**Background**

A radio-control racing brand wants a high-voltage digital position servo for the steering of its model cars. It will be made under contract, 10,000 a year. Drivers run it straight from a two-cell lithium pack. They judge it by how fast and how exactly the wheels follow the stick, and they change worn gears at the track.

**Goals**

- Stall torque of 1.59 N·m at 7.4 V and 1.35 N·m at 6.0 V.
- 60° in 0.09 s at 7.4 V, unloaded.
- Hold 0.4 N·m for minutes.
- Travel of at least ±90°, with fixed limits.
- No more than 0.75° of play at the output with the drive held still.
- A jammed linkage must not burn it out.
- The gears can be reached with a screwdriver and no press.

**Constraints**

- The body enters a mount opening of 40.5 × 20.5 mm. Four fixings lie on 48 × 10 mm, with 4.5 mm seats. The output axis is on the centreline, 9.75 mm from the mount's centre.
- At most 30 mm below the mounting face and 18 mm above it.
- At most 75 g.
- The output takes a standard 25-tooth horn, 5.94 mm across, with an M3 screw. The linkage pulls at 20 mm radius. The car's servo saver limits crash loads to the stall load.
- Supply is 6.0 to 7.4 V nominal, and 8.4 V from a full pack.
- A 300 mm lead ends in a three-way plug of 2.54 mm pitch. A 20 N tug on it must not reach the electrical joints.
- -10 to +60 °C, in track dust. No water rating is asked.
- Factory cost of 30 USD at most, for a shop price near 100 USD.

The designer's answer:

**What the steering asks of the drive**

60° in 0.09 s is 667°/s, or 111 rpm. With 1.59 N·m at stall, peak output power is 1.59 × 11.6 / 4 = 4.6 W. Four greased meshes at 0.9 each pass 0.66, so the motor must give 7 W.

The linkage pulls 1.59 / 0.02 = 80 N sideways on the spline. A full pack raises the 1.67 N·m worked out below by 8.4/7.4, to about 1.9 N·m, so every piece in the load path must stand 1.2 times the rated load for seconds.

**Choosing the layout**

| Choice | Taken | Alternative | Why it loses |
|---|---|---|---|
| Motor | coreless, brushed | brushless | needs a three-phase bridge and commutation; too much for the cost aim |
| Motor position | upright under the gears | lying along the case | needs a crown gear with its depth set at assembly |
| Train | four spur meshes | three | with the same last mesh, the other two need 8.8:1 each: 88 teeth at module 0.3, 26 mm across |
| Body | aluminium middle, nylon ends | all nylon | 2.3 W through a 1.45 mm nylon wall round the motor costs 12 K |
| Body | the same | all aluminium | the gear chamber, bosses and stops must be milled; heavier and dearer |

The motor is 17 × 17.5 mm and gives 11.5 mN·m and 24,500 rpm at 7.4 V. The stack below the gears is 1.0 floor, 1.9 for components, 0.8 board, 0.4 gap and 17.5 motor: 21.6 mm.

**Folding 219.7:1 into 19.5 mm**

The output axis is fixed at x = 9.75 and the motor stands at -9.75. The gears go back and forth between the motor's axis and a centre pin at -0.75, and then to the output.

| Mesh | Teeth | Module | Centres |
|---|---|---|---|
| Motor to first | 10:50 | 0.3 | 9 |
| First to second | 11:49 | 0.3 | 9 |
| Second to third | 10:35 | 0.4 | 9 |
| Third to output | 11:31 | 0.5 | 10.5 |

11.5 mN·m × 219.7 × 0.66 = 1.67 N·m, and 24,500 / 219.7 = 111.5 rpm.

The last mesh carries 1.59 / 0.00775 = 205 N at its pitch radius. The first carries 11.5 / 1.5 = 7.7 N, so a brass pinion and a light aluminium wheel serve there. The second wheel shares the motor's axis, so it is a hat over a turret that encloses the motor pinion. Its flanks see about 1,300 MPa (27 N on 1.3 mm), which rules out brass. The later gears are case-hardened steel too.

**Holding the output shaft**

The bearings' centres are 8.0 mm apart. The lower one takes about 165 N from the mesh and up to 57 N from the linkage. I use 6 × 10 × 3 for both, since a 5 × 8 × 2.5 bearing has about half their static rating. The lower sits inside the output gear, round a post on the deck, which saves height.

A steel dog on the gear meets two nylon lugs at ±105°. At stall that is 1.59 / 0.00655 = 243 N on about 4.6 mm², or 53 MPa. The flat face keeps this pressure down.

**Keeping play small**

In the last mesh, 0.02 mm of backlash at 7.75 mm is 0.15°. The third gear therefore runs on a close bronze bush, and the second on ground journals. The first gear's play is divided by 44 before it reaches the output, so its bore stays as hardened. The moulds must hold the centre pin's bushes closer than the 0.1 mm zone now set from the output's bearing seats. A potentiometer on the output axis reads the shaft directly; its split end grips in the gear's socket.

**Pieces and processes**

| Piece | Material | Process and what it asks |
|---|---|---|
| Middle case | aluminium 6063-T6 | hollow extrusion, sawn, milled from both ends, anodised; one section throughout |
| Gear cover, deck, base | PA6-GF30 | injection moulded; no undercuts, and draft in the cover's deep chamber |
| Output gear | 16MnCr5 | metal injection moulded, then tapped, case-hardened, ground, tumbled, nickel plated |
| Second and third wheels, first to third pinions | 16MnCr5 | turned, hobbed, case-hardened; wheels broached, second pinion's journals ground; room for the hob to run out |
| First wheel | aluminium 7075-T6 | turned, broached, hobbed |
| Motor pinion, pin bushes | brass C360 | turned; the pinion also hobbed |
| Gear bush | phosphor bronze | turned, sized with a ball once pressed in |
| Strain relief | NBR | pressed in a shut mould |
| Label, foam pad | PET, foam | die-cut |
| Control board | FR4 | etched, reflowed |

The cost aim settles the output gear. Teeth, spline, dog and sensor socket come from one mould. Hobbing would cut through the dog, which reaches the tooth tips, so the dog would have to be a separate piece.

**Bought parts, board and lead**

Bought: motor, potentiometer, two bearings, hardened 2 × 13 mm pin, O-rings, screws, a chip fuse, and the lead with its plug. The board has a transistor bridge, a current shunt, a thermistor and a slow 3 A fuse in its supply. It caps the motor's current at 4.5 A, allows stall current for 1 s, folds back to 1.3 A, and opens the bridge over 8 A or 85 °C. The motor's tags are soldered through the board, and three wires go up to the potentiometer. No wire crosses a moving joint.

**Assembly and pit service**

1. Fit the first gear, centre pin, motor and potentiometer to the deck, and set the deck on the middle case.
2. Add the second gear, the output gear with its bearing, then the third gear. Grease the train.
3. Lower the cover. Two dowels, 3 mm high, guide it before its bushes reach the shafts. Drive the two M1.6 top screws into the aluminium.
4. Solder board and lead, seat the strain relief, and close the base with four long screws that thread into the cover.

With the four long screws out, the base comes off while the top screws still hold the gears shut. With all six out, the cover lifts off by hand, because the upper bearing slips over a 5.99 mm journal.

**Check against the brief**

- Torque: 1.67 N·m at 7.4 V and 1.35 at 6.0 V by calculation, with the full voltage at the motor. The fuse's 0.02 Ω or so and the lead's 0.03 Ω, against the motor's 1.85 Ω, take 3% off both, and the bridge and shunt take more. The first stays above 1.59 if these two add less than 0.04 Ω. The second has no margin, so it is missed by at least 3% until the motor has the winding named under Speed; both to be tested.
- Speed: missed. It is 0.0897 s per 60° before grease drag, which will take it past 0.09. Before release the drag must be measured and the motor given a winding of fewer, thicker turns to suit, which also gives the torque at 6.0 V a margin. It draws more at stall, which is why the board caps the current at 4.5 A. Against today's 4 A, that lets up to 11% of the turns go before the motor gives less than 11.5 mN·m at 7.4 V. The model doesn't have this winding yet.
- Holding 0.4 N·m: 1.0 A² × 2.3 Ω, with the winding at 85 °C, = 2.3 W. About 55 cm² of skin at 15 W/m²K warms by 28 K, to 88 °C on a 60 °C day, over the cut-out. The motor and middle case store about 20 J/K, so the 25 K up to the cut-out take at least 25 × 20 / 2.3 = 217 s: minutes, but not many; to be tested.
- Travel: the stops allow ±105°. The pulses that reach ±90° are set in the controller; to be tested.
- Play: about 0.5° estimated with the centres as drawn. The 0.1 mm zone can widen the last pair by 0.05 mm, which adds 0.036 mm of backlash, or 0.27°, and misses 0.75°. The zone must be narrowed; to be tested.
- Jam: guarded by current and temperature, with a fuse behind them; to be tested. The first two only open the bridge, so if its transistors fail shorted, the lithium pack could set the lead on fire but for the fuse. It carries 4.5 A for the 1 s allowed and opens within two minutes at 6 A, while the lead is rated for 5 A. It saves the lead, but not a motor that a shorted bridge holds at stall. The winding warms by 26 K a second there, too fast for a thermal fuse on the can. It takes a second switch in the supply, which the controller opens if current flows with the bridge commanded off; the board doesn't have one yet. That the 3 A fuse can break the short-circuit current of a full pack is also to be tested.
- Gear access: met for the cover, by six screws and a slip fit. The post (6.01 ± 0.04 mm) can hold the output gear's bearing 0.05 mm tight; whether a hand can pull it off must be worked out.
- Opening and fixings: met by the 39.5 × 20 mm body, 4.5 mm seats on 48 × 10 mm and the output axis at 9.75 mm. The rubber boot stands 4 mm proud of the end and must bend or go in first at a tilt; to be tried in mounts.
- Height: met, 26.7 mm of 30 below the mounting face and 15.7 of 18 above.
- Mass: 61.6 g intended, while an estimate by pieces gives about 65 g. Both are under 75 g; to be weighed.
- Horn, screw, lead and plug: met by 25 teeth 5.94 mm across, an M3 thread, and a 300 mm lead with a three-way 2.54 mm plug.
- Supply: the board is laid out for 8.4 V and 4.5 A; to be tested.
- Lead tug: not shown. Only a 0.3 mm pinch of rubber grips the lead, on about 16 mm², where 20 N needs 1.3 MPa of friction. The lead needs a stop inside the strain relief, which the model lacks; to be tested.
- Temperature range and dust: to be tested. The screws and the joint under the deck have no seals, and need them if dust gets in.
- Cost: not costed; quotes for 10,000 a year must be set against the 30 USD. The moulded output gear, nylon ends, extruded middle and brushed motor serve it.

These weak spots stay open:

- From a full pack the lower bearing sees about 265 N, above its static rating of roughly 220 N. It must give way to a stronger one, with room made in the output gear.
- The steel flanks reach about 1,800 MPa at rated stall, which they stand for short spells and not endlessly. How many stalls they last must be worked out.
- The centre pin's bending stress is estimated at 540 MPa at rated stall and needs a test.

design.py (build123d, millimetres) builds the pieces and their assembly, and ends with product, the parts list, where each made piece names the folder of its shop programs. Its other words: bodies: what moves as one, the first standing still; joins: how the copies of a body hold; joints: a tree, each at 0 in the pose drawn; stops: copies that meet at the end of a range; couples: gears, screws, belts and cables; cables: drawn only; order: each copy with the way it comes from, and how far; show: about six seconds of the product at work; yearly: how many are made in a year; spec: the ratings, loads, sizes and flows of such a product; drives: what moves each axis; tools: tool points with their payload; tolerances: datums, sizes and fits that matter, by piece. Part 1 of 2:

FILE: design.py
"""Standard-size high-voltage digital servo: coreless motor, four metal spur meshes, 25-tooth output."""

import functools
import math

from build123d import *


# ---- Case stack. Levels named Z_ are heights above the underside.
CASE_L, CASE_W, CASE_R = 39.5, 20, 2
BASE_H, MIDDLE_H, DECK_T = 2.1, 19.5, 2
Z_MIDDLE = BASE_H
Z_DECK = Z_MIDDLE + MIDDLE_H
Z_COVER = Z_DECK + DECK_T
DRAFT = 0.6
SLOPE = math.tan(math.radians(DRAFT))
LEAD_IN, ROOT_R = 0.3, 0.3
SEAM_H, SEAM_DEPTH, SEAM_CORD = 0.4, 0.6, 0.5  # rebates under the cover and over the base; each squeezes its seal 20%

# ---- Axes, in one row
X_OUTPUT = 9.75
OUTPUT_CENTRES, TRAIN_CENTRES = 10.5, 9
X_CENTRE = X_OUTPUT - OUTPUT_CENTRES
X_MOTOR = X_CENTRE - TRAIN_CENTRES
TRAVEL = 105  # degrees each way to the hard stops

# ---- Screws
CASE_SCREW_X, CASE_SCREW_Y = 17.1, 7.35
CASE_SCREWS = [(i * CASE_SCREW_X, j * CASE_SCREW_Y) for i in (1, -1) for j in (1, -1)]
CASE_SCREW_D, CASE_SCREW_L, CASE_HEAD_D, CASE_HEAD_H = 2, 28, 3.5, 1
CASE_CLEAR_D, CASE_PILOT_D, CASE_PILOT_DEPTH = 2.2, 1.7, 9
CASE_SINK_D, CASE_SINK_H = 3.8, 1.1
TOP_SCREW_X, TOP_SCREW_Y = 4.3, 8.1
TOP_SCREWS = [(TOP_SCREW_X, j * TOP_SCREW_Y) for j in (1, -1)]
SMALL_SCREW_D, SMALL_CLEAR_D, SMALL_HEAD_D, SMALL_HEAD_H = 1.6, 1.8, 3.2, 1.3  # ISO 7045 M1.6
TOP_SCREW_L, MOTOR_SCREW_L = 16, 4
TOP_TAP_DEPTH, TOP_DRILL_D, TOP_DRILL_DEPTH = 4.2, 1.25, 5.5
TOP_HEAD_D, TOP_HEAD_H, TOP_NOTCH_D, TOP_SEAT_D, Z_TOP_SEAT = 2.8, 1.1, 3.3, 3, 34.7

# ---- Middle case
GROOVES, GROOVE_W, GROOVE_DEPTH, GROOVE_PITCH, Z_GROOVE = 5, 1.5, 0.7, 3.1, 5.8
MOTOR_BORE_D = 17.1
BAY_W, BAY_X0, BAY_X1, BAY_CORNER, BAY_R = 16.6, -0.2, 18.05, 4.8, 0.8  # potentiometer bay
BAY_THROAT, BAY_RIB_W = 9, 3.4  # opening to the motor bore; ribs for the top screws
BOARD_POCKET_H, BOARD_POCKET_X1 = 1.6, 10
NOTCH_W, NOTCH_H = 6.4, 4.5  # for the strain relief
SEAT_W, SEAT_L, SEAT_H, SEAT_R = 11, 4, 6, 1  # flat seat for its inner flange

# ---- Gear cover, outside
Z_EAR, EAR_T, EAR_SPAN, EAR_ROOT_W, EAR_TIP_W, EAR_R = 26.7, 2.4, 54, 19.9, 18.4, 1.2
MOUNT_X, MOUNT_Y, MOUNT_D, MOUNT_THROAT = 48, 10, 4.5, 3  # standard servo mount, 48 x 10
RIB_W, RIB_H, RIB_FLAT, RIB_SPAN = 1.8, 1.3, 1.5, 53
Z_SHOULDER, SHOULDER_R = 34.2, 1
Z_ROOF, ROOF_W, ROOF_X, ROOF_BOW, ROOF_R = 35.8, 17.6, -17.8, 0.9, 2
Z_FRAME, FRAME_X, FRAME_W, FRAME_R, Z_LABEL = 36.3, -3.5, 1, 0.4, 35.9
LABEL_T, LABEL_GAP = 0.2, 0.15
Z_CAP, CAP_D, TONGUE_W = 36.3, 19.2, 4.4
Z_STEP, STEP_D = 37.4, 13.5
Z_BOSS, BOSS_D, SHAFT_HOLE_D = 38.6, 11.4, 6.3
EDGE_R, EAR_EDGE_R, BLEND_R = 0.25, 0.15, 0.3

# ---- Gear cover, inside
CHAMBER_R, Z_CHAMBER = 8.4, 32.5
VAULT_W, VAULT_X, Z_VAULT = 15, -16, 34.4
COLUMN_D, COLUMN_BORE_D = 3.3, 1.7
BEARING_BOSS_D, BUSH_BOSS_D = 12.6, 6.2
SHAFT_SEAL_CORD, SEAL_POCKET_D, Z_SEAL_POCKET = 1, 7.7, 37.6  # the ring, squeezed 15%, keeps dust from the bearing
STOP_LUG_R, STOP_LUG_W, SWEEP_PLAY = 5.4, 4, 0.2  # the lugs stand outside the upper bearing's lead-in

# ---- Gear deck
LIP_T, LIP_H, LIP_PLAY = 1, 1, 0.05
DOWEL_D, DOWEL_H, DOWEL_X, DOWEL_Y = 1.4, 3, -13.6, 7.7  # they clock the cover before its bushes reach the pin and journal
DOWELS = [(DOWEL_X, j * DOWEL_Y) for j in (1, -1)]
TURRET_D, TURRET_BORE_D, Z_TURRET, Z_TURRET_ROOF = 6, 4.4, 27.8, 25.3  # its roof is formed through the motor's pilot bore
TURRET_WINDOW = 1.05  # where the first wheel reaches the motor pinion
POST_SHOULDER_D, POST_FLAT, POST_BORE_D = 6.8, 2.55, 3.4
CRADLE_H, CRADLE_L, CRADLE_END_W, CRADLE_PLAY = 2, 6, 6, 0.15
POT_BOSS_D, POT_PILOT_D = 3.6, 1.4

# ---- Base
BASE_EDGE_R = 0.7
BASE_FLOOR, BASE_LIP_T, BASE_LIP_H = 1, 0.8, 0.5
BASE_SPIGOT_D = MOTOR_BORE_D - 0.2  # the lip's round end: it centres in the motor bore, clear of the shunt and the transistors
PAD_L, PAD_W, PAD_T, PAD_R, PAD_X, Z_PAD = 4, 7, 2, 1, 13.2, 1.4  # foam, squeezed 25% under the board

# ---- Gears: module, teeth, profile shift, tip diameter
# The pinions' tips are turned down to leave lands of 0.4 x module. Every mesh has a contact ratio of 1.3 or more.
PRESSURE_ANGLE, BACKLASH = 20, 0.01  # the pinions' teeth are this much thin
WHEEL_BACKLASH = 0.02  # the three hobbed wheels' teeth, which take up the scatter of the moulded centres
NICKEL_T = 0.003
OUTPUT_BACKLASH = BACKLASH + 2 * NICKEL_T  # the output wheel's teeth, before plating
MOTOR_PINION = (0.3, 10, 0.4, 3.78)  # 12:60 at module 0.25 is finer than the hobs
FIRST_WHEEL = (0.3, 50, -0.4, 15.36)
FIRST_PINION = (0.3, 11, 0.45, 4.1)
SECOND_WHEEL = (0.3, 49, -0.45, 15.02)
SECOND_PINION = (0.4, 10, 0.5, 5.08)
THIRD_WHEEL = (0.4, 35, -0.5, 14.4)
THIRD_PINION = (0.5, 11, 0.5, 6.86)
OUTPUT_WHEEL = (0.5, 31, -0.5, 16)
MESHES = [(THIRD_PINION, OUTPUT_WHEEL), (SECOND_PINION, THIRD_WHEEL), (FIRST_PINION, SECOND_WHEEL), (MOTOR_PINION, FIRST_WHEEL)]
RATIOS = [wheel[1] / pinion[1] for pinion, wheel in MESHES]  # 219.7 in all
# A pinion's teeth are turned down to a stub, which is pressed into the wheel's toothed hole.
FIRST_STUB_D, SECOND_STUB_D, THIRD_STUB_D, STUB_PRESS = 3.6, 4.5, 6.2, 0.03
FIRST_PILOT_D, SECOND_PILOT_D, THIRD_PILOT_D = 2.95, 3.5, 4.9
GEAR_CHAMFER = 0.15
Z_FIRST, FIRST_WHEEL_T, FIRST_PINION_L = 23.9, 0.9, 2.8
Z_SECOND, SECOND_WHEEL_T = 25.2, 1.3
Z_HAT, HAT_D, HAT_BORE_D, HAT_T, SECOND_PINION_L = 28, 9.4, 7, 1.6, 5
Z_THIRD, THIRD_WHEEL_T, THIRD_PINION_L = 26.8, 2, 6.2
Z_THIRD_WHEEL = Z_THIRD + THIRD_PINION_L - THIRD_WHEEL_T
Z_MOTOR_PINION, MOTOR_PINION_L, MOTOR_PINION_BORE = 23.1, 2, 1.48  # H7, a press fit on any h6 shaft

# ---- Centre pin, journals and bushes
# Slack at the output, in degrees: teeth 0.26, third gear on its pin 0.16, second gear 0.03, first gear 0.04; about 0.5 in all.
PIN_D, CENTRE_PIN_L, PIN_CHAMFER, PIN_ROOM = 1.995, 13, 0.2, 0.15  # 2 g6, a push fit in its bushes; 540 MPa at stall
BORE_CHAMFER = 0.1
# A hardened bore of 2 is too small to grind. So the third gear has a bronze bush, the second has ground journals of its own,
# and the first, whose play hardly reaches the output, has room for the quench
GEAR_BUSH_D, GEAR_BUSH_PRESS, GEAR_BUSH_BORE = 3, 0.03, 2.005  # its bore is sized after pressing
Z_GEAR_BUSH = Z_FIRST + FIRST_PINION_L  # it stands proud of the third pinion, as the first gear's thrust face
GEAR_BUSH_L = Z_THIRD + THIRD_PINION_L - Z_GEAR_BUSH
JOURNAL_D, JOURNAL_L = 1.99, 1.8
FIRST_BORE = 2.05
BUSH_D, BUSH_L, BUSH_BORE, BUSH_COLLAR_D, BUSH_COLLAR_T = 3.6, 1.9, 2, 4.2, 0.5  # moulded in; the buried collar holds them
SHORT_BUSH_L = 1.6  # under the centre pin, where the deck is thin
Z_CENTRE_PIN = Z_FIRST - SHORT_BUSH_L
END_FLOAT = 0.2  # of every gear
Z_UPPER_BUSH = Z_THIRD + THIRD_PINION_L + END_FLOAT

# ---- Output gear
Z_SPLINE_TOP, Z_SPLINE = 42.4, 37.6
SPLINE_TEETH, SPLINE_D, SPLINE_ROOT_D, SPLINE_LAND, SPLINE_CHAMFER = 25, 5.94, 5.3, 0.15, 0.4  # 25T servo spline
# The shaft seal, 5.7 inside once it is in its pocket, rides up one ramp onto the spline's teeth and up another onto the journal.
SEAL_RAMP_ANGLE, SEAL_RAMP_D = 20, 5.6  # ISO 3601-2 lead-in
HORN_SCREW_D, HORN_TAP_DEPTH, HORN_DRILL_D, HORN_DRILL_DEPTH, HORN_SINK_D = 3, 6, 2.5, 7.5, 3.3  # M3 horn screw
Z_OUTPUT, HUB_D = 25.3, 12
Z_OUTPUT_WHEEL, OUTPUT_WHEEL_T = 26.7, 4
TOOTH_ROOT_R = 0.3  # moulded; the other gears get theirs from the hob
Z_UPPER_BEARING, COLLAR_D = 33.3, 6.4
Z_COLLAR = Z_UPPER_BEARING - END_FLOAT
RELIEF_D, RELIEF_H = 8.5, 0.3  # clears the lower bearing's inner ring
SOCKET_FLAT, SOCKET_DEPTH = 0.75, 3.8  # D-shaped: the potentiometer's shaft enters one way only, before the bearing meets its post
STOP_DOG_R, STOP_DOG_W, Z_STOP_DOG = OUTPUT_WHEEL[3] / 2, 1.6, 33
BEARING_BORE, BEARING_D, BEARING_W = 6, 10, 3  # MR106ZZ, both
RING_T, RING_CHAMFER, RING_GAP, SHIELD_SET = 0.5, 0.1, 0.03, 0.15
# Each bearing lies between shoulders, with its outer ring pressed. The lower is a push fit on the nylon post;
# the upper slips over the journal, so the cover goes on and lifts off with no force through the balls.
RECESS_PRESS, POCKET_PRESS, SHAFT_PLAY, POST_PUSH = 0.01, 0.04, 0.01, 0.01

# ---- Motor and potentiometer
MOTOR_D, MOTOR_L, MOTOR_PILOT_D, MOTOR_PILOT_H, MOTOR_SHAFT_D = 17, 17.5, 6, 1, 1.5  # it ends 0.4 over the board
MOTOR_SCREW_X, MOTOR_SCREW_Y = -1.5, 5  # off the axis, so that the motor can't go in with its poles reversed
MOTOR_TAP_DEPTH, PILOT_PLAY = 3, 0.05
CUP_D, CUP_L, CUP_T, CUP_GAP, Z_CUP = 14.6, 11.5, 1, 0.3, -15.3  # the ironless winding, from the motor's face
MOTOR_SCREWS = [(X_MOTOR + MOTOR_SCREW_X, j * MOTOR_SCREW_Y) for j in (1, -1)]
TAG_Y, TAG_D, TAG_L = 5.5, 0.9, 1.8
POT_W, POT_H, POT_R, POT_FLOOR, POT_SHAFT_D = 12, 4.6, 2, 1, 3
POT_TAB_L, POT_TAB_SPRING, POT_SLIT_W, POT_SLIT_L = 3.8, 0.04, 0.4, 5.5  # the split end springs together in its socket, by this much on each side
SOCKET_LAND = POT_SHAFT_D / 2 - POT_TAB_SPRING  # from the axis, opposite the socket's flat
JOURNAL_PLAY = 0.04
POT_LUG_X, POT_LUG_T, POT_SCREW_D, POT_SCREW_L = -8, 0.6, 1.7, 4
POT_TAG_Y, POT_TAG_PITCH, POT_TAG_W, POT_TAG_T, POT_TAG_L = -5, 2, 1, 0.3, 1.5
POT_TAGS = [(X_OUTPUT + k * POT_TAG_PITCH, POT_TAG_Y) for k in (-1, 0, 1)]

# ---- Board and lead
BOARD_T, BOARD_W, BOARD_X1, BOARD_CORNER = 0.8, 16.2, 16.6, 4  # its parts, 1.5 high at most, have 1.9 over the base's floor
Z_BOARD_TOP = Z_MIDDLE + BOARD_POCKET_H
LEAD_PAD_X, LEAD_PAD_PITCH = 13.6, 2.2
LEAD_HOLE_D, TAG_HOLE_D, POT_HOLE_D = 1, 1.1, 0.7
FUSE_L, FUSE_W, FUSE_H, FUSE_X = 3.2, 1.6, 1.1, 8.5  # size 1206, under the board, in line with the red core's pad and clear of the foam
CORE_D, POT_WIRE_D, POT_WIRE_LOOP = 1.3, 0.8, 10
Z_LEAD = Z_MIDDLE + NOTCH_H / 2
FLANGE_W, FLANGE_T, FLANGE_H, BOOT_L, BOOT_W, BOOT_H, BOOT_R = 8, 1, 5.3, 3, 5.6, 3, 1  # strain relief
ANCHOR_W, ANCHOR_T, ANCHOR_H = 10.4, 1.3, 5.8  # its inner flange
NECK_SQUEEZE = 0.3  # the notch pinches the strain relief onto the lead
PLUG_X, PLUG_L, PLUG_W, PLUG_T, PLUG_PITCH = 78, 14, 7.9, 2.7, 2.54  # the 300 mm lead is drawn short
PLUG_KEY, PLUG_SOCKET, PLUG_CRIMP_L, PLUG_WINDOW = 0.6, 1, 3, (3, 1.4, 0.8)

UP = (Align.CENTER, Align.CENTER, Align.MIN)
DOWN = (Align.CENTER, Align.CENTER, Align.MAX)
Z_DIR = (0, 0, 1)
OVER = (180, 0, 0)
DECK_BUSH, TURRET_BUSH = Location((X_CENTRE, 0, Z_CENTRE_PIN - Z_DECK)), Location((X_MOTOR, 0, Z_HAT - BUSH_L - Z_DECK))
COVER_BUSHES = [Location((x, 0, Z_UPPER_BUSH + BUSH_L - Z_COVER), OVER) for x in (X_CENTRE, X_MOTOR)]


def level(z):
    return Plane.XY.offset(z)


def polar(r, angle):
    return r * math.cos(angle), r * math.sin(angle)


def rims(part, z, *diameters):
    """The round edges of these diameters at one height."""
    return [e for e in part.edges().filter_by(GeomType.CIRCLE) if abs(e.arc_center.Z - z) < 1e-4 and any(abs(2 * e.radius - d) < 1e-3 for d in diameters)]


# ---------------------------------------------------------------- outlines


def case_outline(inset=0.0):
    with BuildSketch() as outline:
        RectangleRounded(CASE_L - 2 * inset, CASE_W - 2 * inset, CASE_R - inset)
    return outline.sketch


def frame_outline(inset=0.0):
    """The raised frame round the label, bowed at the motor end."""
    x0, x1, y = ROOF_X + inset, FRAME_X - inset, ROOF_W / 2 - inset
    with BuildSketch() as outline:
        with BuildLine():
            ThreePointArc((x0 + ROOF_BOW, y), (x0, 0), (x0 + ROOF_BOW, -y))
            Polyline((x0 + ROOF_BOW, -y), (x1, -y), (x1, y), (x0 + ROOF_BOW, y))
        make_face()
        fillet(outline.vertices(), ROOF_R - inset / 2)
    return outline.sketch


def board_outline(inset=0.0):
    """Round under the motor, and clear of the case screws at the lead end."""
    y, x1, corner = BOARD_W / 2 - inset, BOARD_X1 - inset, BOARD_CORNER - inset * (2 - math.sqrt(2))
    with BuildSketch() as outline:
        with BuildLine():
            ThreePointArc((X_MOTOR, y), (X_MOTOR - y, 0), (X_MOTOR, -y))
            Polyline((X_MOTOR, -y), (x1 - corner, -y), (x1, corner - y), (x1, y - corner), (x1 - corner, y), (X_MOTOR, y))
        make_face()
    return outline.sketch


def lip_outline(inset=0.0):
    """The base's lip follows the board, and widens into the motor bore."""
    with BuildSketch() as outline:
        add(board_outline(inset))
        with Locations((X_MOTOR, 0)):
            Circle(BASE_SPIGOT_D / 2 - inset)
    return outline.sketch


def case_void(bore_d):
    """The hollow of the extrusion: motor bore, throat and potentiometer bay."""
    with BuildSketch() as void:
        with Locations((BAY_X0, 0)):
            Rectangle(BAY_X1 - BAY_X0, BAY_W, align=(Align.MIN, Align.CENTER))
        chamfer(void.vertices().group_by(Axis.X)[-1], BAY_CORNER)
        with Locations(*[(BAY_X0, y) for _, y in TOP_SCREWS]):
            Rectangle(2 * (TOP_SCREW_X - BAY_X0) + BAY_RIB_W, BAY_RIB_W, mode=Mode.SUBTRACT)
        with Locations((X_MOTOR, 0)):
            Rectangle(TOP_SCREW_X - X_MOTOR, BAY_THROAT, align=(Align.MIN, Align.CENTER))
        fillet([v for v in void.vertices() if v.X >= BAY_X0 - 0.01], BAY_R)
        with Locations((X_MOTOR, 0)):
            Circle(bore_d / 2)
    return void.sketch


@functools.cache
def gear_outline(gear, thin=BACKLASH, root_d=None):
    """Involute teeth, the first on +x."""
    module, teeth, shift, tip_d = gear
    angle, pitch_r = math.radians(PRESSURE_ANGLE), module * teeth / 2
    base_r, tip_r = pitch_r * math.cos(angle), tip_d / 2
    root_r = root_d / 2 if root_d else pitch_r - module * (1.25 - shift)
    foot_r, step = max(base_r, root_r), math.tau / teeth

    def half(r):
        roll = math.acos(min(1, base_r / r))
        return (module * (math.pi / 2 + 2 * shift * math.tan(angle)) - thin) / (2 * pitch_r) + math.tan(angle) - angle - math.tan(roll) + roll

    radii = (foot_r, (2 * foot_r + tip_r) / 3 + (tip_r - foot_r) / 10, tip_r)
    with BuildLine() as tooth:
        for side in (-1, 1):
            ThreePointArc(*[polar(r, side * half(r)) for r in radii])
            if root_r < foot_r:
                Line(polar(root_r, side * half(foot_r)), polar(foot_r, side * half(foot_r)))
        ThreePointArc(*[polar(tip_r, side * half(tip_r)) for side in (-1, 0, 1)])
        ThreePointArc(*[polar(root_r, turn) for turn in (half(foot_r), step / 2, step - half(foot_r))])
    with BuildSketch() as outline:
        make_face([edge.rotate(Axis.Z, k * 360 / teeth) for k in range(teeth) for edge in tooth.edges()])
    return outline.sketch


def stub_hole(pinion, stub_d, pilot_d):
    """The toothed hole of a wheel, tight on the tips and flanks of its pinion's stub."""
    return gear_outline((*pinion[:3], stub_d - STUB_PRESS), BACKLASH + STUB_PRESS, pilot_d)


def d_outline(flat):
    """The potentiometer's shaft with its flat, which lies this far from the axis."""
    with BuildSketch() as outline:
        Circle(POT_SHAFT_D / 2)
        with Locations((flat, 0)):
            Rectangle(POT_SHAFT_D, POT_SHAFT_D, align=(Align.MIN, Align.CENTER), mode=Mode.SUBTRACT)
    return outline.sketch


def spline_outline():
    step, tip, root = math.tau / SPLINE_TEETH, SPLINE_LAND / SPLINE_D, SPLINE_LAND / SPLINE_ROOT_D
    tooth = ((SPLINE_ROOT_D, root - step / 2), (SPLINE_D, -tip), (SPLINE_D, tip), (SPLINE_ROOT_D, step / 2 - root))
    with BuildSketch() as outline:
        Polygon(*[polar(d / 2, k * step + turn) for k in range(SPLINE_TEETH) for d, turn in tooth], align=None)
    return outline.sketch


# ---------------------------------------------------------------- case


def make_middle_case():
    with BuildPart() as case:
        extrude(case_outline(), amount=MIDDLE_H)
        extrude(case_void(MOTOR_BORE_D), amount=MIDDLE_H, dir=Z_DIR, mode=Mode.SUBTRACT)
        # Cooling grooves, anodised with the rest instead of cut bright afterwards
        with BuildSketch(*[level(Z_GROOVE - Z_MIDDLE + k * GROOVE_PITCH) for k in range(GROOVES)]):
            Rectangle(CASE_L + 2, CASE_W + 2)
            RectangleRounded(CASE_L - 2 * GROOVE_DEPTH, CASE_W - 2 * GROOVE_DEPTH, CASE_R, mode=Mode.SUBTRACT)
        extrude(amount=GROOVE_W, mode=Mode.SUBTRACT)
        # Lead-in for the motor
        with Locations((X_MOTOR, 0, MIDDLE_H)):
            Cone(MOTOR_BORE_D / 2 - LEAD_IN, MOTOR_BORE_D / 2 + LEAD_IN, 2 * LEAD_IN, align=DOWN, mode=Mode.SUBTRACT)
        # Ledge for the board; notch and seat for the strain relief
        with Locations((X_MOTOR, 0, 0)):
            Box(BOARD_POCKET_X1 - X_MOTOR, BAY_W, BOARD_POCKET_H, align=(Align.MIN, Align.CENTER, Align.MIN), mode=Mode.SUBTRACT)
        with Locations((CASE_L / 2, 0, 0)):
            Box(NOTCH_W, NOTCH_W, NOTCH_H, align=UP, mode=Mode.SUBTRACT)
        with BuildSketch():
            with Locations((BAY_X1 - SEAT_L / 2, 0)):
                RectangleRounded(SEAT_L, SEAT_W, SEAT_R)
        extrude(amount=SEAT_H, mode=Mode.SUBTRACT)
        with Locations(*CASE_SCREWS):
            Cylinder(CASE_CLEAR_D / 2, MIDDLE_H, align=UP, mode=Mode.SUBTRACT)
        with Locations(*[(x, y, MIDDLE_H) for x, y in TOP_SCREWS]):
            Cylinder(SMALL_SCREW_D / 2, TOP_TAP_DEPTH, align=DOWN, mode=Mode.SUBTRACT)
            Cylinder(TOP_DRILL_D / 2, TOP_DRILL_DEPTH, align=DOWN, mode=Mode.SUBTRACT)
    return case.part


@functools.cache
def top_screw_ways():
    """The notches for the top screws' heads, and their holes down to the rim."""
    seat = Z_TOP_SEAT - Z_COVER
    with BuildPart() as ways:
        with Locations(*TOP_SCREWS):
            Cone(COLUMN_BORE_D / 2, COLUMN_BORE_D / 2 + seat * SLOPE, seat, align=UP)
            with Locations((0, 0, seat)):
                Cylinder(TOP_NOTCH_D / 2, Z_CAP - Z_TOP_SEAT + 1, align=UP)
    return ways.part


@functools.cache
def cover_skin():
    """The gear cover's outside as one solid; its rim is at z = 0."""
    ear, ear_top, shoulder, roof, cap = (z - Z_COVER for z in (Z_EAR, Z_EAR + EAR_T, Z_SHOULDER, Z_ROOF, Z_CAP))
    with BuildPart() as roof_pad:
        with Locations((FRAME_X - 2 * ROOF_R, 0, roof)):
            Box(X_OUTPUT - FRAME_X + 2 * ROOF_R, ROOF_W, roof - shoulder + 1, align=(Align.MIN, Align.CENTER, Align.MAX))
        fillet(roof_pad.edges().filter_by(Axis.X).group_by(Axis.Z)[-1], FRAME_R)
    with BuildPart() as frame:
        extrude(level(shoulder - 1) * frame_outline(), amount=Z_FRAME - Z_SHOULDER + 1, dir=Z_DIR)
        fillet(frame.edges().group_by(Axis.Z)[-1], FRAME_R)
        extrude(level(Z_LABEL - Z_COVER) * frame_outline(FRAME_W), amount=1, dir=Z_DIR, mode=Mode.SUBTRACT)
    with BuildPart() as boss:
        with BuildSketch(level(shoulder - SHOULDER_R / 2)):
            with Locations((X_OUTPUT, 0)):
                Circle(CAP_D / 2)
            with Locations(((X_CENTRE + X_OUTPUT) / 2, 0)):
                SlotCenterToCenter(OUTPUT_CENTRES, TONGUE_W)
        extrude(amount=cap - shoulder + SHOULDER_R / 2)
        fillet(boss.edges().group_by(Axis.Z)[-1], EDGE_R)
        for d, z in ((STEP_D, Z_STEP), (BOSS_D, Z_BOSS)):
            with Locations((X_OUTPUT, 0, cap)):
                Cylinder(d / 2, z - Z_CAP, align=UP)
            fillet(rims(boss.part, z - Z_COVER, d), EDGE_R)
        fillet(rims(boss.part, cap, STEP_D) + rims(boss.part, Z_STEP - Z_COVER, BOSS_D), BLEND_R)
        with Locations(*[(x, y, shoulder - SHOULDER_R) for x, y in TOP_SCREWS]):
            Cylinder(TOP_SEAT_D / 2, Z_TOP_SEAT - Z_SHOULDER + SHOULDER_R, align=UP)
    with BuildPart() as skin:
        # Body, parted at the underside of the ears
        extrude(level(ear) * case_outline(), amount=shoulder - ear, taper=DRAFT)
        fillet(skin.edges().group_by(Axis.Z)[-1], SHOULDER_R)
        extrude(level(SEAM_H) * case_outline(), amount=ear - SEAM_H)
        extrude(case_outline(SEAM_DEPTH), amount=SEAM_H)
        # Ears with their open seats and ribs
        with BuildSketch(level(ear)) as ears:
            root, tip = (CASE_L / 2 - CASE_R, EAR_ROOT_W / 2), (EAR_SPAN / 2, EAR_TIP_W / 2)
            Polygon(*[(i * x, j * y) for i, j, way in ((1, 1, -1), (-1, 1, 1), (-1, -1, -1), (1, -1, 1)) for x, y in (root, tip)[::way]], align=None)
            fillet([v for v in ears.vertices() if abs(v.X) > CASE_L / 2], EAR_R)
            with GridLocations(MOUNT_X, MOUNT_Y, 2, 2):
                Circle(MOUNT_D / 2, mode=Mode.SUBTRACT)
            with GridLocations(EAR_SPAN, MOUNT_Y, 2, 2):
                Rectangle(EAR_SPAN - MOUNT_X, MOUNT_THROAT, mode=Mode.SUBTRACT)
            fillet([v for v in ears.vertices() if abs(v.X) > EAR_SPAN / 2 - 0.01 and abs(abs(abs(v.Y) - MOUNT_Y / 2) - MOUNT_THROAT / 2) < 0.01], LEAD_IN)
        extrude(amount=EAR_T)
        fillet(rims(skin.part, ear_top, MOUNT_D), EAR_EDGE_R)
        with BuildSketch(Plane.XZ):
            crest = CASE_L / 2 + RIB_FLAT
            Polygon((-RIB_SPAN / 2, ear_top), (RIB_SPAN / 2, ear_top), (crest, ear_top + RIB_H), (-crest, ear_top + RIB_H), align=None)
        extrude(amount=RIB_W / 2, both=True)
        add([roof_pad.part, frame.part, boss.part])
        add(top_screw_ways(), mode=Mode.SUBTRACT)
        # Blends at the foot of the raised top and at the roots of the ears
        foot = skin.edges().filter_by_position(Axis.Z, shoulder - 0.01, shoulder + 0.01)
        fillet([e for e in foot if all(ROOF_X - 0.01 < v.X < TOP_SCREW_X and abs(v.Y) < ROOF_W / 2 + 0.01 for v in e.vertices())], BLEND_R)
        roots = skin.edges().filter_by(Axis.Y).filter_by_position(Axis.Z, ear_top - 0.01, ear_top + 0.01)
        fillet(roots.filter_by_position(Axis.X, -CASE_L / 2, CASE_L / 2), BLEND_R)
    return skin.part


def bush_plugs(places, length=BUSH_L):
    """The room that the bushes and the pins which hold them take in a moulding."""
    with BuildPart() as plugs:
        with Locations(*places):
            Cylinder(BUSH_D / 2, length, align=UP)
            Cylinder(BUSH_COLLAR_D / 2, BUSH_COLLAR_T, align=UP)
    return plugs.part


@functools.cache
def cover_room():
    """The gear chamber with its columns, bosses, stop lugs, seats, dowel grooves and pilot holes."""
    chamber, vault, bearing, lug = (z - Z_COVER for z in (Z_CHAMBER, Z_VAULT, Z_UPPER_BEARING, Z_THIRD_WHEEL))
    with BuildPart() as columns:
        with BuildSketch(level(vault)):
            with Locations(*[(x, y + math.copysign(COLUMN_D / 2, y)) for x, y in TOP_SCREWS]):
                SlotCenterToCenter(COLUMN_D, COLUMN_D + 2 * vault * SLOPE, rotation=90)
        extrude(amount=-vault, taper=DRAFT)
        with Locations((X_OUTPUT, 0, 0)):  # room for the output wheel
            Cone(OUTPUT_WHEEL[3] / 2 + SWEEP_PLAY + lug * SLOPE, OUTPUT_WHEEL[3] / 2 + SWEEP_PLAY, lug, align=UP, mode=Mode.SUBTRACT)
    with BuildPart() as lugs:
        for side in (1, -1):  # the stop dog lands flat on each lug, which is backed by the wall and the roof
            with BuildSketch(level(lug)):
                with Locations(Location((X_OUTPUT, 0), side * TRAVEL)):
                    with Locations((STOP_LUG_R, side * (STOP_DOG_W + STOP_LUG_W) / 2)):
                        Rectangle(STOP_LUG_W, STOP_LUG_W, align=(Align.MIN, Align.CENTER))
                with Locations((X_CENTRE, 0)):
                    Circle(THIRD_WHEEL[3] / 2 + SWEEP_PLAY, mode=Mode.SUBTRACT)
            extrude(amount=vault - lug, taper=-DRAFT)
            with BuildSketch(level(bearing)):  # web from the bearing's boss to the wall
                with Locations(Location((X_OUTPUT, 0), side * TRAVEL)):
                    with Locations((STOP_LUG_R, 0)):
                        Rectangle(STOP_LUG_W, STOP_LUG_W, align=(Align.MIN, Align.CENTER))
            extrude(amount=vault - bearing)
    with BuildPart() as room:
        with BuildSketch():
            SlotCenterToCenter(X_OUTPUT - X_MOTOR, 2 * CHAMBER_R)
        extrude(amount=chamber, taper=DRAFT)
        fillet(room.edges().group_by(Axis.Z)[-1], 2 * ROOT_R)
        with BuildSketch(level(chamber)):
            with Locations(((VAULT_X + X_OUTPUT + VAULT_W / 2) / 2, 0)):
                SlotOverall(X_OUTPUT + VAULT_W / 2 - VAULT_X, VAULT_W)
        extrude(amount=vault - chamber, taper=DRAFT)
        fillet(room.edges().group_by(Axis.Z)[-1], 2 * ROOT_R)
        with Locations((X_OUTPUT, 0, lug)):
            Cylinder(STOP_DOG_R + SWEEP_PLAY, bearing - lug, align=UP)
        add([columns.part, lugs.part], mode=Mode.SUBTRACT)
        with Locations((X_OUTPUT, 0, bearing)):
            Cylinder(BEARING_BOSS_D / 2, vault - bearing, align=UP, mode=Mode.SUBTRACT)
            Cylinder((BEARING_D - POCKET_PRESS) / 2, BEARING_W, align=UP)
            Cone(BEARING_D / 2 + LEAD_IN, BEARING_D / 2 - LEAD_IN, 2 * LEAD_IN, align=UP)
            Cylinder(SEAL_POCKET_D / 2, Z_SEAL_POCKET - Z_UPPER_BEARING, align=UP)
            Cylinder(SHAFT_HOLE_D / 2, Z_BOSS - Z_UPPER_BEARING, align=UP)
        with Locations((X_CENTRE, 0, bearing), (X_MOTOR, 0, bearing)):
            Cylinder(BUSH_BOSS_D / 2, vault - bearing, align=UP, mode=Mode.SUBTRACT)
        add(bush_plugs(COVER_BUSHES))
        with Locations((X_CENTRE, 0, Z_CENTRE_PIN + CENTRE_PIN_L + PIN_ROOM - Z_COVER)):  # the pin's end, under the tongue
            Cylinder(BUSH_BORE / 2, BUSH_L, align=DOWN)
        with Locations(*DOWELS):
            Cylinder(DOWEL_D / 2 + LIP_PLAY, DOWEL_H + END_FLOAT, align=UP)
        with BuildSketch():
            with Locations(*CASE_SCREWS):
                Circle(CASE_PILOT_D / 2)
        extrude(amount=CASE_PILOT_DEPTH, taper=DRAFT)
    return room.part


def make_gear_cover():
    with BuildPart() as cover:
        add(cover_skin())
        add(cover_room(), mode=Mode.SUBTRACT)
    return cover.part


@functools.cache
def deck_openings():
    """What the mould's lower half forms through the deck: the turret's inside and its window, over a bore that holds the motor's pilot all round."""
    roof = Z_TURRET_ROOF - Z_DECK
    with BuildPart() as openings:
        with Locations((X_MOTOR, 0, 0)):
            Cylinder((MOTOR_PILOT_D + PILOT_PLAY) / 2, roof, align=UP)
        with Locations((X_MOTOR + TURRET_WINDOW, 0, MOTOR_PILOT_H + END_FLOAT)):
            Box(MOTOR_D, MOTOR_D, roof, align=(Align.MAX, Align.CENTER, Align.MIN), mode=Mode.SUBTRACT)
        with Locations((X_MOTOR, 0, 0)):
            Cylinder(TURRET_BORE_D / 2, roof, align=UP)
    return openings.part


def make_gear_deck():
    seat = Z_OUTPUT - Z_DECK
    with BuildPart() as deck:
        extrude(case_outline(), amount=DECK_T)
        # Lips and dowels that locate the cover
        with BuildSketch(level(DECK_T)):
            SlotCenterToCenter(X_OUTPUT - X_MOTOR, 2 * (CHAMBER_R - LIP_PLAY))
            SlotCenterToCenter(X_OUTPUT - X_MOTOR, 2 * (CHAMBER_R - LIP_PLAY - LIP_T), mode=Mode.SUBTRACT)
            Rectangle(X_OUTPUT - X_MOTOR, CASE_W, mode=Mode.SUBTRACT)
        extrude(amount=LIP_H)
        chamfer(rims(deck.part, DECK_T + LIP_H, 2 * (CHAMBER_R - LIP_PLAY)), LEAD_IN)
        with Locations(*[(x, y, DECK_T) for x, y in DOWELS]):
            Cylinder(DOWEL_D / 2, DOWEL_H, align=UP)
        chamfer(rims(deck.part, DECK_T + DOWEL_H, DOWEL_D), LEAD_IN)
        # Turret: it carries the second gear over the motor pinion
        with Locations((X_MOTOR, 0, DECK_T)):
            Cylinder(TURRET_D / 2, Z_TURRET - Z_COVER, align=UP)
        add(deck_openings(), mode=Mode.SUBTRACT)
        # Post for the lower bearing, flatted on its unloaded side to pass the first wheel
        with Locations((X_OUTPUT, 0, DECK_T)):
            Cylinder(POST_SHOULDER_D / 2, seat - DECK_T, align=UP)
        fillet(rims(deck.part, DECK_T, POST_SHOULDER_D), ROOT_R)
        with Locations((X_OUTPUT, 0, seat)):
            Cylinder((BEARING_BORE + POST_PUSH) / 2, BEARING_W, align=UP)
        chamfer(rims(deck.part, seat + BEARING_W, BEARING_BORE + POST_PUSH), LEAD_IN)
        with Locations((X_OUTPUT - POST_FLAT, 0, DECK_T)):
            Box(POST_FLAT, POST_SHOULDER_D, seat + BEARING_W, align=(Align.MAX, Align.CENTER, Align.MIN), mode=Mode.SUBTRACT)
        with Locations((X_OUTPUT, 0, 0)):
            Cylinder(POST_BORE_D / 2, seat + BEARING_W, align=UP, mode=Mode.SUBTRACT)
        add([bush_plugs([DECK_BUSH], SHORT_BUSH_L), bush_plugs([TURRET_BUSH])], mode=Mode.SUBTRACT)
        # Cradle: it keys the potentiometer, and locates the deck in the middle case
        with BuildSketch():
            with Locations((X_OUTPUT, 0)):
                Rectangle(CRADLE_L, BAY_W - 2 * CRADLE_PLAY)
                Rectangle(BAY_X1 - CRADLE_PLAY - X_OUTPUT, CRADLE_END_W, align=(Align.MIN, Align.CENTER))
                Rectangle(POT_W + CRADLE_PLAY, POT_W + CRADLE_PLAY, mode=Mode.SUBTRACT)
        extrude(amount=-CRADLE_H)
        chamfer(deck.edges().group_by(Axis.Z)[0], LEAD_IN)
        with Locations((X_OUTPUT + POT_LUG_X, 0, 0)):
            Cone(POT_BOSS_D / 2 - POT_H * SLOPE, POT_BOSS_D / 2, POT_H - POT_LUG_T, align=DOWN)
            Cylinder(POT_PILOT_D / 2, POT_H, align=DOWN, mode=Mode.SUBTRACT)
        with Locations(*CASE_SCREWS):
            Cylinder(CASE_CLEAR_D / 2, DECK_T, align=UP, mode=Mode.SUBTRACT)
        with Locations(*TOP_SCREWS, *MOTOR_SCREWS):
            Cylinder(SMALL_CLEAR_D / 2, DECK_T, align=UP, mode=Mode.SUBTRACT)
    return deck.part


def make_base():
    with BuildPart() as base:
        extrude(case_outline(), amount=BASE_H - SEAM_H)
        fillet(base.edges().group_by(Axis.Z)[0], BASE_EDGE_R)
        extrude(level(BASE_H - SEAM_H) * case_outline(SEAM_DEPTH), amount=SEAM_H)
        # Lip that enters the middle case, and room for the parts on the board
        extrude(level(BASE_H) * lip_outline(), amount=BASE_LIP_H, dir=Z_DIR)
        extrude(level(BASE_FLOOR) * lip_outline(BASE_LIP_T), amount=BASE_H, dir=Z_DIR, mode=Mode.SUBTRACT)
        fillet(base.edges().filter_by_position(Axis.Z, BASE_FLOOR, BASE_FLOOR), ROOT_R)
        with BuildSketch(level(BASE_FLOOR)):  # seat for the foam pad
            with Locations((PAD_X, 0)):
                RectangleRounded(PAD_L, PAD_W, PAD_R)
        extrude(amount=Z_PAD - BASE_FLOOR)
        with Locations(*CASE_SCREWS):
            Cylinder(CASE_SINK_D / 2, CASE_SINK_H, align=UP, mode=Mode.SUBTRACT)
            Cylinder(CASE_CLEAR_D / 2, BASE_H, align=UP, mode=Mode.SUBTRACT)
    return base.part


def make_label():
    with BuildPart() as label:
        extrude(frame_outline(FRAME_W + LABEL_GAP), amount=LABEL_T, dir=Z_DIR)
    return label.part


def make_foam_pad():
    with BuildPart() as pad:
        with BuildSketch():
            RectangleRounded(PAD_L, PAD_W, PAD_R)
        extrude(amount=PAD_T)
    return pad.part


def lead_passage():
    """The way of the flat lead through the strain relief, whose x = 0 is the case's end face."""
    with BuildPart() as passage:
        with BuildSketch(Plane.YZ):
            with Locations((0, NOTCH_H / 2)):
                SlotCenterToCenter(2 * CORE_D, CORE_D)
        extrude(amount=2 * BOOT_L, both=True)
    return passage.part


def make_strain_relief():
    wall = CASE_L / 2 - BAY_X1
    with BuildPart() as relief:
        Box(wall, NOTCH_W + NECK_SQUEEZE, NOTCH_H + NECK_SQUEEZE, align=(Align.MAX, Align.CENTER, Align.MIN))
        with BuildSketch():
            with Locations((-wall - ANCHOR_T / 2, 0)):
                SlotOverall(ANCHOR_W, ANCHOR_T, rotation=90)
        extrude(amount=ANCHOR_H)
        with Locations((FLANGE_T / 2, 0, 0)):
            Box(FLANGE_T, FLANGE_W, FLANGE_H, align=UP)
        for x, w, h in ((FLANGE_T, NOTCH_W, NOTCH_H - NECK_SQUEEZE), (FLANGE_T + BOOT_L, BOOT_W, BOOT_H)):
            with BuildSketch(Plane.YZ.offset(x)):
                with Locations((0, NOTCH_H / 2)):
                    RectangleRounded(w, h, BOOT_R)
        loft()
        add(lead_passage(), mode=Mode.SUBTRACT)
    return relief.part


def board_holes():
    """Soldering holes as (x, y, diameter), seen from above in the servo."""
    return {
        "motor": [(X_MOTOR, j * TAG_Y, TAG_HOLE_D) for j in (-1, 1)],
        "lead": [(LEAD_PAD_X, k * LEAD_PAD_PITCH, LEAD_HOLE_D) for k in (-1, 0, 1)],
        "pot": [(x, y, POT_HOLE_D) for x, y in POT_TAGS],
    }


def make_control_board():
    """It is fitted with its parts facing the base, so its y is the servo's -y."""
    with BuildPart() as board:
        extrude(board_outline(), amount=BOARD_T, dir=Z_DIR)
        for x, y, d in sum(board_holes().values(), []):
            with Locations((x, -y)):
                Cylinder(d / 2, BOARD_T, align=UP, mode=Mode.SUBTRACT)
    return board.part


# ---------------------------------------------------------------- gear train


def pinion(gear, length, bore_d=0.0, stub_d=None, stub_l=0.0):
    """A pinion with its stub at z = 0."""
    c, tip_r = GEAR_CHAMFER, gear[3] / 2 + 0.01
    foot = [(stub_d / 2 - c, 0), (stub_d / 2, c), (stub_d / 2, stub_l), (tip_r, stub_l)] if stub_d else [(tip_r - c, 0), (tip_r, c)]
    with BuildPart() as part:
        with BuildSketch(Plane.XZ):
            Polygon((bore_d / 2, 0), *foot, (tip_r, length - c), (tip_r - c, length), (bore_d / 2, length), align=None)
        revolve(axis=Axis.Z)
        extrude(gear_outline(gear), amount=length, dir=Z_DIR, mode=Mode.INTERSECT)
        if bore_d:
            chamfer(rims(part.part, 0, bore_d) + rims(part.part, length, bore_d), BORE_CHAMFER)
    return part.part


def make_motor_pinion():
    return pinion(MOTOR_PINION, MOTOR_PINION_L, MOTOR_PINION_BORE)


def make_first_pinion():
    return pinion(FIRST_PINION, FIRST_PINION_L, FIRST_BORE, FIRST_STUB_D, FIRST_WHEEL_T)


def make_second_pinion():
    """Solid, with a journal at each end, so that the overhung hat can't cock it."""
    with BuildPart() as part:
        with Locations((0, 0, -JOURNAL_L)):
            Cylinder(JOURNAL_D / 2, SECOND_PINION_L + 2 * JOURNAL_L, align=UP)
        chamfer(part.edges().filter_by(GeomType.CIRCLE), PIN_CHAMFER)
        add(pinion(SECOND_PINION, SECOND_PINION_L, stub_d=SECOND_STUB_D, stub_l=HAT_T))
    return part.part


def make_third_pinion():
    return pinion(THIRD_PINION, THIRD_PINION_L, GEAR_BUSH_D, THIRD_STUB_D, THIRD_WHEEL_T)


def make_gear_bush():
    with BuildPart() as bush:
        Cylinder((GEAR_BUSH_D + GEAR_BUSH_PRESS) / 2, GEAR_BUSH_L, align=UP)
        Cylinder(GEAR_BUSH_BORE / 2, GEAR_BUSH_L, align=UP, mode=Mode.SUBTRACT)
        chamfer(bush.edges().filter_by(GeomType.CIRCLE), BORE_CHAMFER)
    return bush.part


def make_first_wheel():
    with BuildPart() as wheel:
        extrude(gear_outline(FIRST_WHEEL, WHEEL_BACKLASH), amount=FIRST_WHEEL_T, dir=Z_DIR)
        extrude(stub_hole(FIRST_PINION, FIRST_STUB_D, FIRST_PILOT_D), amount=FIRST_WHEEL_T, dir=Z_DIR, mode=Mode.SUBTRACT)
    return wheel.part


def make_second_wheel():
    """A hat: the toothed brim runs low, and the crown covers the turret."""
    hollow = Z_HAT - Z_SECOND
    with BuildPart() as wheel:
        extrude(gear_outline(SECOND_WHEEL, WHEEL_BACKLASH), amount=SECOND_WHEEL_T, dir=Z_DIR)
        Cylinder(HAT_D / 2, hollow + HAT_T, align=UP)
        chamfer(rims(wheel.part, hollow + HAT_T, HAT_D), LEAD_IN)
        Cylinder(HAT_BORE_D / 2, hollow, align=UP, mode=Mode.SUBTRACT)
        extrude(stub_hole(SECOND_PINION, SECOND_STUB_D, SECOND_PILOT_D), amount=hollow + HAT_T, dir=Z_DIR, mode=Mode.SUBTRACT)
    return wheel.part


def make_third_wheel():
    with BuildPart() as wheel:
        extrude(gear_outline(THIRD_WHEEL, WHEEL_BACKLASH), amount=THIRD_WHEEL_T, dir=Z_DIR)
        extrude(stub_hole(THIRD_PINION, THIRD_STUB_D, THIRD_PILOT_D), amount=THIRD_WHEEL_T, dir=Z_DIR, mode=Mode.SUBTRACT)
    return wheel.part


def pot_socket():
    """Its flat and the narrow land opposite squeeze the two halves of the potentiometer's shaft together."""
    with BuildPart() as socket:
        with BuildSketch(level(BEARING_W + RELIEF_H)):
            add(d_outline(SOCKET_FLAT))
            with Locations((-SOCKET_LAND, 0)):
                Rectangle(POT_SHAFT_D, POT_SHAFT_D, align=(Align.MAX, Align.CENTER), mode=Mode.SUBTRACT)
        extrude(amount=SOCKET_DEPTH, dir=Z_DIR)
    return socket.part


def output_blank(stock=0.0):
    """The output gear as it is moulded, with stock on the two bearing seats; the hub's face is at z = 0."""
    wheel, dog, collar, spline, top = (z - Z_OUTPUT for z in (Z_OUTPUT_WHEEL, Z_STOP_DOG, Z_COLLAR, Z_SPLINE, Z_SPLINE_TOP))
    tip_r, ramp_r, end_r, journal_r = SPLINE_D / 2 + 0.01, SEAL_RAMP_D / 2, SPLINE_D / 2 - SPLINE_CHAMFER, (BEARING_BORE - SHAFT_PLAY) / 2 + stock
    slope = math.tan(math.radians(SEAL_RAMP_ANGLE))
    knee, run_out = top - (ramp_r - end_r), spline - stock / slope
    with BuildPart() as teeth:
        with BuildSketch(Plane.XZ):
            Polygon((0, run_out), (tip_r, run_out), (tip_r, knee - (tip_r - ramp_r) / slope), (ramp_r, knee), (end_r, top), (0, top), align=None)
        revolve(axis=Axis.Z)
        extrude(spline_outline(), amount=top, mode=Mode.INTERSECT)
    with BuildPart() as gear:
        with BuildSketch(level(wheel)) as rim:
            add(gear_outline(OUTPUT_WHEEL, OUTPUT_BACKLASH))
            fillet(rim.vertices().sort_by_distance((0, 0, 0))[:2 * OUTPUT_WHEEL[1]], TOOTH_ROOT_R)
        extrude(amount=OUTPUT_WHEEL_T, dir=Z_DIR)
        Cylinder(HUB_D / 2, wheel, align=UP)
        Cylinder(COLLAR_D / 2, collar, align=UP)
        Cylinder(journal_r, run_out, align=UP)
        with Locations((0, 0, run_out)):  # the spline's grooves run out on the seal's ramp
            Cone(journal_r, end_r, (journal_r - end_r) / slope, align=UP)
        add(teeth.part)
        # Stop dog, over the tooth that never comes into mesh
        with BuildSketch(level(dog)):
            RectangleRounded(STOP_DOG_R, STOP_DOG_W, ROOT_R, align=(Align.MIN, Align.CENTER))
        extrude(amount=wheel + OUTPUT_WHEEL_T - dog)
        Cylinder((BEARING_D - RECESS_PRESS) / 2 - stock, BEARING_W, align=UP, mode=Mode.SUBTRACT)
        Cone(BEARING_D / 2 + LEAD_IN, BEARING_D / 2 - LEAD_IN, 2 * LEAD_IN, align=UP, mode=Mode.SUBTRACT)
        Cylinder(RELIEF_D / 2, BEARING_W + RELIEF_H, align=UP, mode=Mode.SUBTRACT)
        add(pot_socket(), mode=Mode.SUBTRACT)
        chamfer(gear.faces().filter_by_position(Axis.Z, BEARING_W + RELIEF_H - 0.01, BEARING_W + RELIEF_H + 0.01)[0].inner_wires()[0].edges(), LEAD_IN)
    return gear.part


def make_output_gear():
    with BuildPart() as gear:
        add(output_blank())
        with Locations((0, 0, Z_SPLINE_TOP - Z_OUTPUT)):
            CounterSinkHole(HORN_SCREW_D / 2, HORN_SINK_D / 2, HORN_TAP_DEPTH, 90)
            Hole(HORN_DRILL_D / 2, HORN_DRILL_DEPTH)
    return gear.part


def make_pin_bush(length=BUSH_L):
    with BuildPart() as bush:
        Cylinder(BUSH_D / 2, length, align=UP)
        Cylinder(BUSH_COLLAR_D / 2, BUSH_COLLAR_T, align=UP)
        Cylinder(BUSH_BORE / 2, length, align=UP, mode=Mode.SUBTRACT)
        chamfer(rims(bush.part, length, BUSH_BORE), LEAD_IN)
    return bush.part


def make_short_pin_bush():
    return make_pin_bush(SHORT_BUSH_L)


# ---------------------------------------------------------------- bought parts


def make_centre_pin():
    with BuildPart() as pin:
        Cylinder(PIN_D / 2, CENTRE_PIN_L, align=UP)
        chamfer(pin.edges().filter_by(GeomType.CIRCLE), PIN_CHAMFER)
    return pin.part


def make_inner_ring():
    with BuildPart() as ring:
        Cylinder(BEARING_BORE / 2 + RING_T, BEARING_W, align=UP)
        Cylinder(BEARING_BORE / 2, BEARING_W, align=UP, mode=Mode.SUBTRACT)
        chamfer(rims(ring.part, 0, BEARING_BORE) + rims(ring.part, BEARING_W, BEARING_BORE), RING_CHAMFER)
    return ring.part


def make_outer_ring():
    """With its shields, which lie back from the faces."""
    with BuildPart() as ring:
        Cylinder(BEARING_D / 2, BEARING_W, align=UP)
        chamfer(ring.edges().filter_by(GeomType.CIRCLE), RING_CHAMFER)
        Cylinder(BEARING_BORE / 2 + RING_T + RING_GAP, BEARING_W, align=UP, mode=Mode.SUBTRACT)
        with Locations((0, 0, 0), (0, 0, BEARING_W)):
            Cylinder(BEARING_D / 2 - RING_T, 2 * SHIELD_SET, mode=Mode.SUBTRACT)
    return ring.part

def make_motor_can():
    """Can, magnet and insulating brush cap; the mounting face is at z = 0."""
    with BuildPart() as can:
        Cylinder(MOTOR_D / 2, MOTOR_L, align=DOWN)
        Cylinder(MOTOR_PILOT_D / 2, MOTOR_PILOT_H, align=UP)
        chamfer(rims(can.part, 0, MOTOR_D) + rims(can.part, -MOTOR_L, MOTOR_D) + rims(can.part, MOTOR_PILOT_H, MOTOR_PILOT_D), LEAD_IN)
        with Locations((0, TAG_Y, -MOTOR_L), (0, -TAG_Y, -MOTOR_L)):
            Cylinder(TAG_D / 2, TAG_L, align=DOWN)
        with Locations((MOTOR_SCREW_X, MOTOR_SCREW_Y), (MOTOR_SCREW_X, -MOTOR_SCREW_Y)):
            Cylinder(SMALL_SCREW_D / 2, MOTOR_TAP_DEPTH, align=DOWN, mode=Mode.SUBTRACT)
        # Air gap round the fixed magnet
        with Locations((0, 0, Z_CUP - CUP_GAP)):
            Cylinder(CUP_D / 2 + CUP_GAP, CUP_L + 2 * CUP_GAP, align=UP, mode=Mode.SUBTRACT)
        with Locations((0, 0, Z_CUP + CUP_T + CUP_GAP)):
            Cylinder(CUP_D / 2 - CUP_T - CUP_GAP, CUP_L, align=UP)
        # The shaft's bore is open at the rear, where an anvil backs the shaft while the pinion is pressed on
        with Locations((0, 0, MOTOR_PILOT_H)):
            Cylinder((MOTOR_SHAFT_D + JOURNAL_PLAY) / 2, MOTOR_PILOT_H + MOTOR_L, align=DOWN, mode=Mode.SUBTRACT)
    return can.part


def make_motor_rotor():
    with BuildPart() as rotor:
        with Locations((0, 0, Z_CUP)):
            Cylinder(CUP_D / 2, CUP_L, align=UP)
        with Locations((0, 0, Z_CUP + CUP_T)):
            Cylinder(CUP_D / 2 - CUP_T, CUP_L, align=UP, mode=Mode.SUBTRACT)
        with Locations((0, 0, MOTOR_PILOT_H - MOTOR_L)):
            Cylinder(MOTOR_SHAFT_D / 2, Z_MOTOR_PINION + MOTOR_PINION_L - Z_DECK + MOTOR_L - MOTOR_PILOT_H, align=UP)
        chamfer(rotor.edges().group_by(Axis.Z)[-1], GEAR_CHAMFER)
    return rotor.part


def make_pot_body():
    """Its mounting face is at z = 0."""
    with BuildPart() as pot:
        with BuildSketch():
            RectangleRounded(POT_W, POT_W, POT_R)
        extrude(amount=-POT_H)
        with BuildSketch(level(-POT_H)):
            with Locations((POT_LUG_X / 2, 0)):
                SlotCenterToCenter(-POT_LUG_X, POT_BOSS_D)
            with Locations((POT_LUG_X, 0)):
                Circle(SMALL_CLEAR_D / 2, mode=Mode.SUBTRACT)
        extrude(amount=POT_LUG_T)
        with Locations(*[(x - X_OUTPUT, y, -POT_H) for x, y in POT_TAGS]):
            Box(POT_TAG_W, POT_TAG_T, POT_TAG_L, align=DOWN)
        Cylinder((POT_SHAFT_D + JOURNAL_PLAY) / 2, POT_H - POT_FLOOR, align=DOWN, mode=Mode.SUBTRACT)
    return pot.part


def make_pot_shaft():
    """Its split, flatted end grips in the output gear's socket without play."""
    foot, tab, flat = POT_FLOOR - POT_H, Z_OUTPUT + BEARING_W - Z_DECK, SOCKET_FLAT + POT_TAB_SPRING
    with BuildPart() as shaft:
        with Locations((0, 0, foot)):
            Cylinder(POT_SHAFT_D / 2, tab - foot, align=UP)
        extrude(level(tab) * d_outline(flat), amount=POT_TAB_L, dir=Z_DIR)
        chamfer(shaft.edges().group_by(Axis.Z)[-1], LEAD_IN)
        with Locations(((flat - POT_SHAFT_D / 2) / 2, 0, tab + POT_TAB_L)):
            Box(POT_SLIT_W, 2 * POT_SHAFT_D, POT_SLIT_L, align=DOWN, mode=Mode.SUBTRACT)
    return shaft.part


def make_screw(d, length, head_d, head_h):
    """A cross-recessed pan head screw; the head bears on z = 0."""
    with BuildPart() as screw:
        Cylinder(head_d / 2, head_h, align=UP)
        fillet(screw.edges().group_by(Axis.Z)[-1], head_h / 2)
        Cylinder(d / 2, length, align=DOWN)
        chamfer(screw.edges().group_by(Axis.Z)[0], d / 8)
        with BuildSketch(Plane.XZ, Plane.YZ):
            Polygon((-0.3 * head_d, head_h), (-0.1 * head_d, head_h / 4), (0.1 * head_d, head_h / 4), (0.3 * head_d, head_h), align=None)
        extrude(amount=d / 7, both=True, mode=Mode.SUBTRACT)
    return screw.part


def make_shaft_seal():
    with BuildPart() as seal:
        Torus((BEARING_BORE + SHAFT_SEAL_CORD) / 2, SHAFT_SEAL_CORD / 2)
    return seal.part


def make_seam_seal():
    """An O-ring, as it lies stretched round its rebate."""
    path = case_outline(SEAM_DEPTH - SEAM_CORD / 2).wire()
    with BuildPart() as seal:
        with BuildSketch(Plane(path @ 0, z_dir=path % 0)):
            Circle(SEAM_CORD / 2)
        sweep(path=path)
    return seal.part


def make_fuse():
    """A chip fuse; the board's underside is at z = 0."""
    with BuildPart() as fuse:
        Box(FUSE_L, FUSE_W, FUSE_H, align=DOWN)
    return fuse.part


def make_plug():
    """Three-way servo plug, 2.54 pitch, keyed by two bevels; the lead enters at x = 0."""
    with BuildPart() as plug:
        Box(PLUG_L, PLUG_W, PLUG_T, align=(Align.MIN, Align.CENTER, Align.MIN))
        chamfer(plug.edges().filter_by(Axis.X).group_by(Axis.Z)[-1], PLUG_KEY)
        for y in (-PLUG_PITCH, 0, PLUG_PITCH):
            with Locations((PLUG_L, y, PLUG_T / 2)):
                Box(PLUG_L, PLUG_SOCKET, PLUG_SOCKET, mode=Mode.SUBTRACT)
            with Locations((0, y, PLUG_T / 2)):
                Box(2 * PLUG_CRIMP_L, CORE_D + LEAD_IN, CORE_D + LEAD_IN, mode=Mode.SUBTRACT)
            with Locations((PLUG_L / 2, y, PLUG_T)):
                Box(*PLUG_WINDOW, mode=Mode.SUBTRACT)
    return plug.part


# ---------------------------------------------------------------- assembly


def meshed(angle, driver, follower, toward):
    """The angle at which a gear meshes with one that stands at this angle; toward is the way from that one to it."""
    return (toward + 180 + 180 / follower[1] - (angle - toward) * driver[1] / follower[1]) % (360 / follower[1])


THIRD_ANGLE = meshed(0, OUTPUT_WHEEL, THIRD_PINION, 180)
SECOND_ANGLE = meshed(THIRD_ANGLE, THIRD_WHEEL, SECOND_PINION, 180)
FIRST_ANGLE = meshed(SECOND_ANGLE, SECOND_WHEEL, FIRST_PINION, 0)
MOTOR_ANGLE = meshed(FIRST_ANGLE, FIRST_WHEEL, MOTOR_PINION, 180)

if __name__ == "__main__":
    bush, inner_ring, outer_ring, seam_seal = make_pin_bush(), make_inner_ring(), make_outer_ring(), make_seam_seal()
    case_screw = make_screw(CASE_SCREW_D, CASE_SCREW_L, CASE_HEAD_D, CASE_HEAD_H)
    top_screw = make_screw(SMALL_SCREW_D, TOP_SCREW_L, TOP_HEAD_D, TOP_HEAD_H)
    motor_screw = make_screw(SMALL_SCREW_D, MOTOR_SCREW_L, SMALL_HEAD_D, SMALL_HEAD_H)
    pot_screw = make_screw(POT_SCREW_D, POT_SCREW_L, SMALL_HEAD_D, SMALL_HEAD_H)
    assembly = Compound(children=[
        Location((0, 0, Z_MIDDLE)) * make_middle_case(),  # Middle case-1
        Location((0, 0, Z_DECK)) * make_gear_deck(),  # Gear deck-1
        Location((0, 0, Z_COVER)) * make_gear_cover(),  # Gear cover-1
        Location((0, 0, 0)) * make_base(),  # Base-1
        Location((0, 0, Z_LABEL)) * make_label(),  # Label-1
        Location((X_OUTPUT, 0, Z_OUTPUT)) * make_output_gear(),  # Output gear-1
        Location((X_CENTRE, 0, Z_THIRD_WHEEL), THIRD_ANGLE) * make_third_wheel(),  # Third wheel-1
        Location((X_CENTRE, 0, Z_THIRD + THIRD_PINION_L), (180, 0, -THIRD_ANGLE)) * make_third_pinion(),  # Third pinion-1
        Location((X_CENTRE, 0, Z_GEAR_BUSH)) * make_gear_bush(),  # Gear bush-1
        Location((X_MOTOR, 0, Z_SECOND), SECOND_ANGLE) * make_second_wheel(),  # Second wheel-1
        Location((X_MOTOR, 0, Z_HAT), SECOND_ANGLE) * make_second_pinion(),  # Second pinion-1
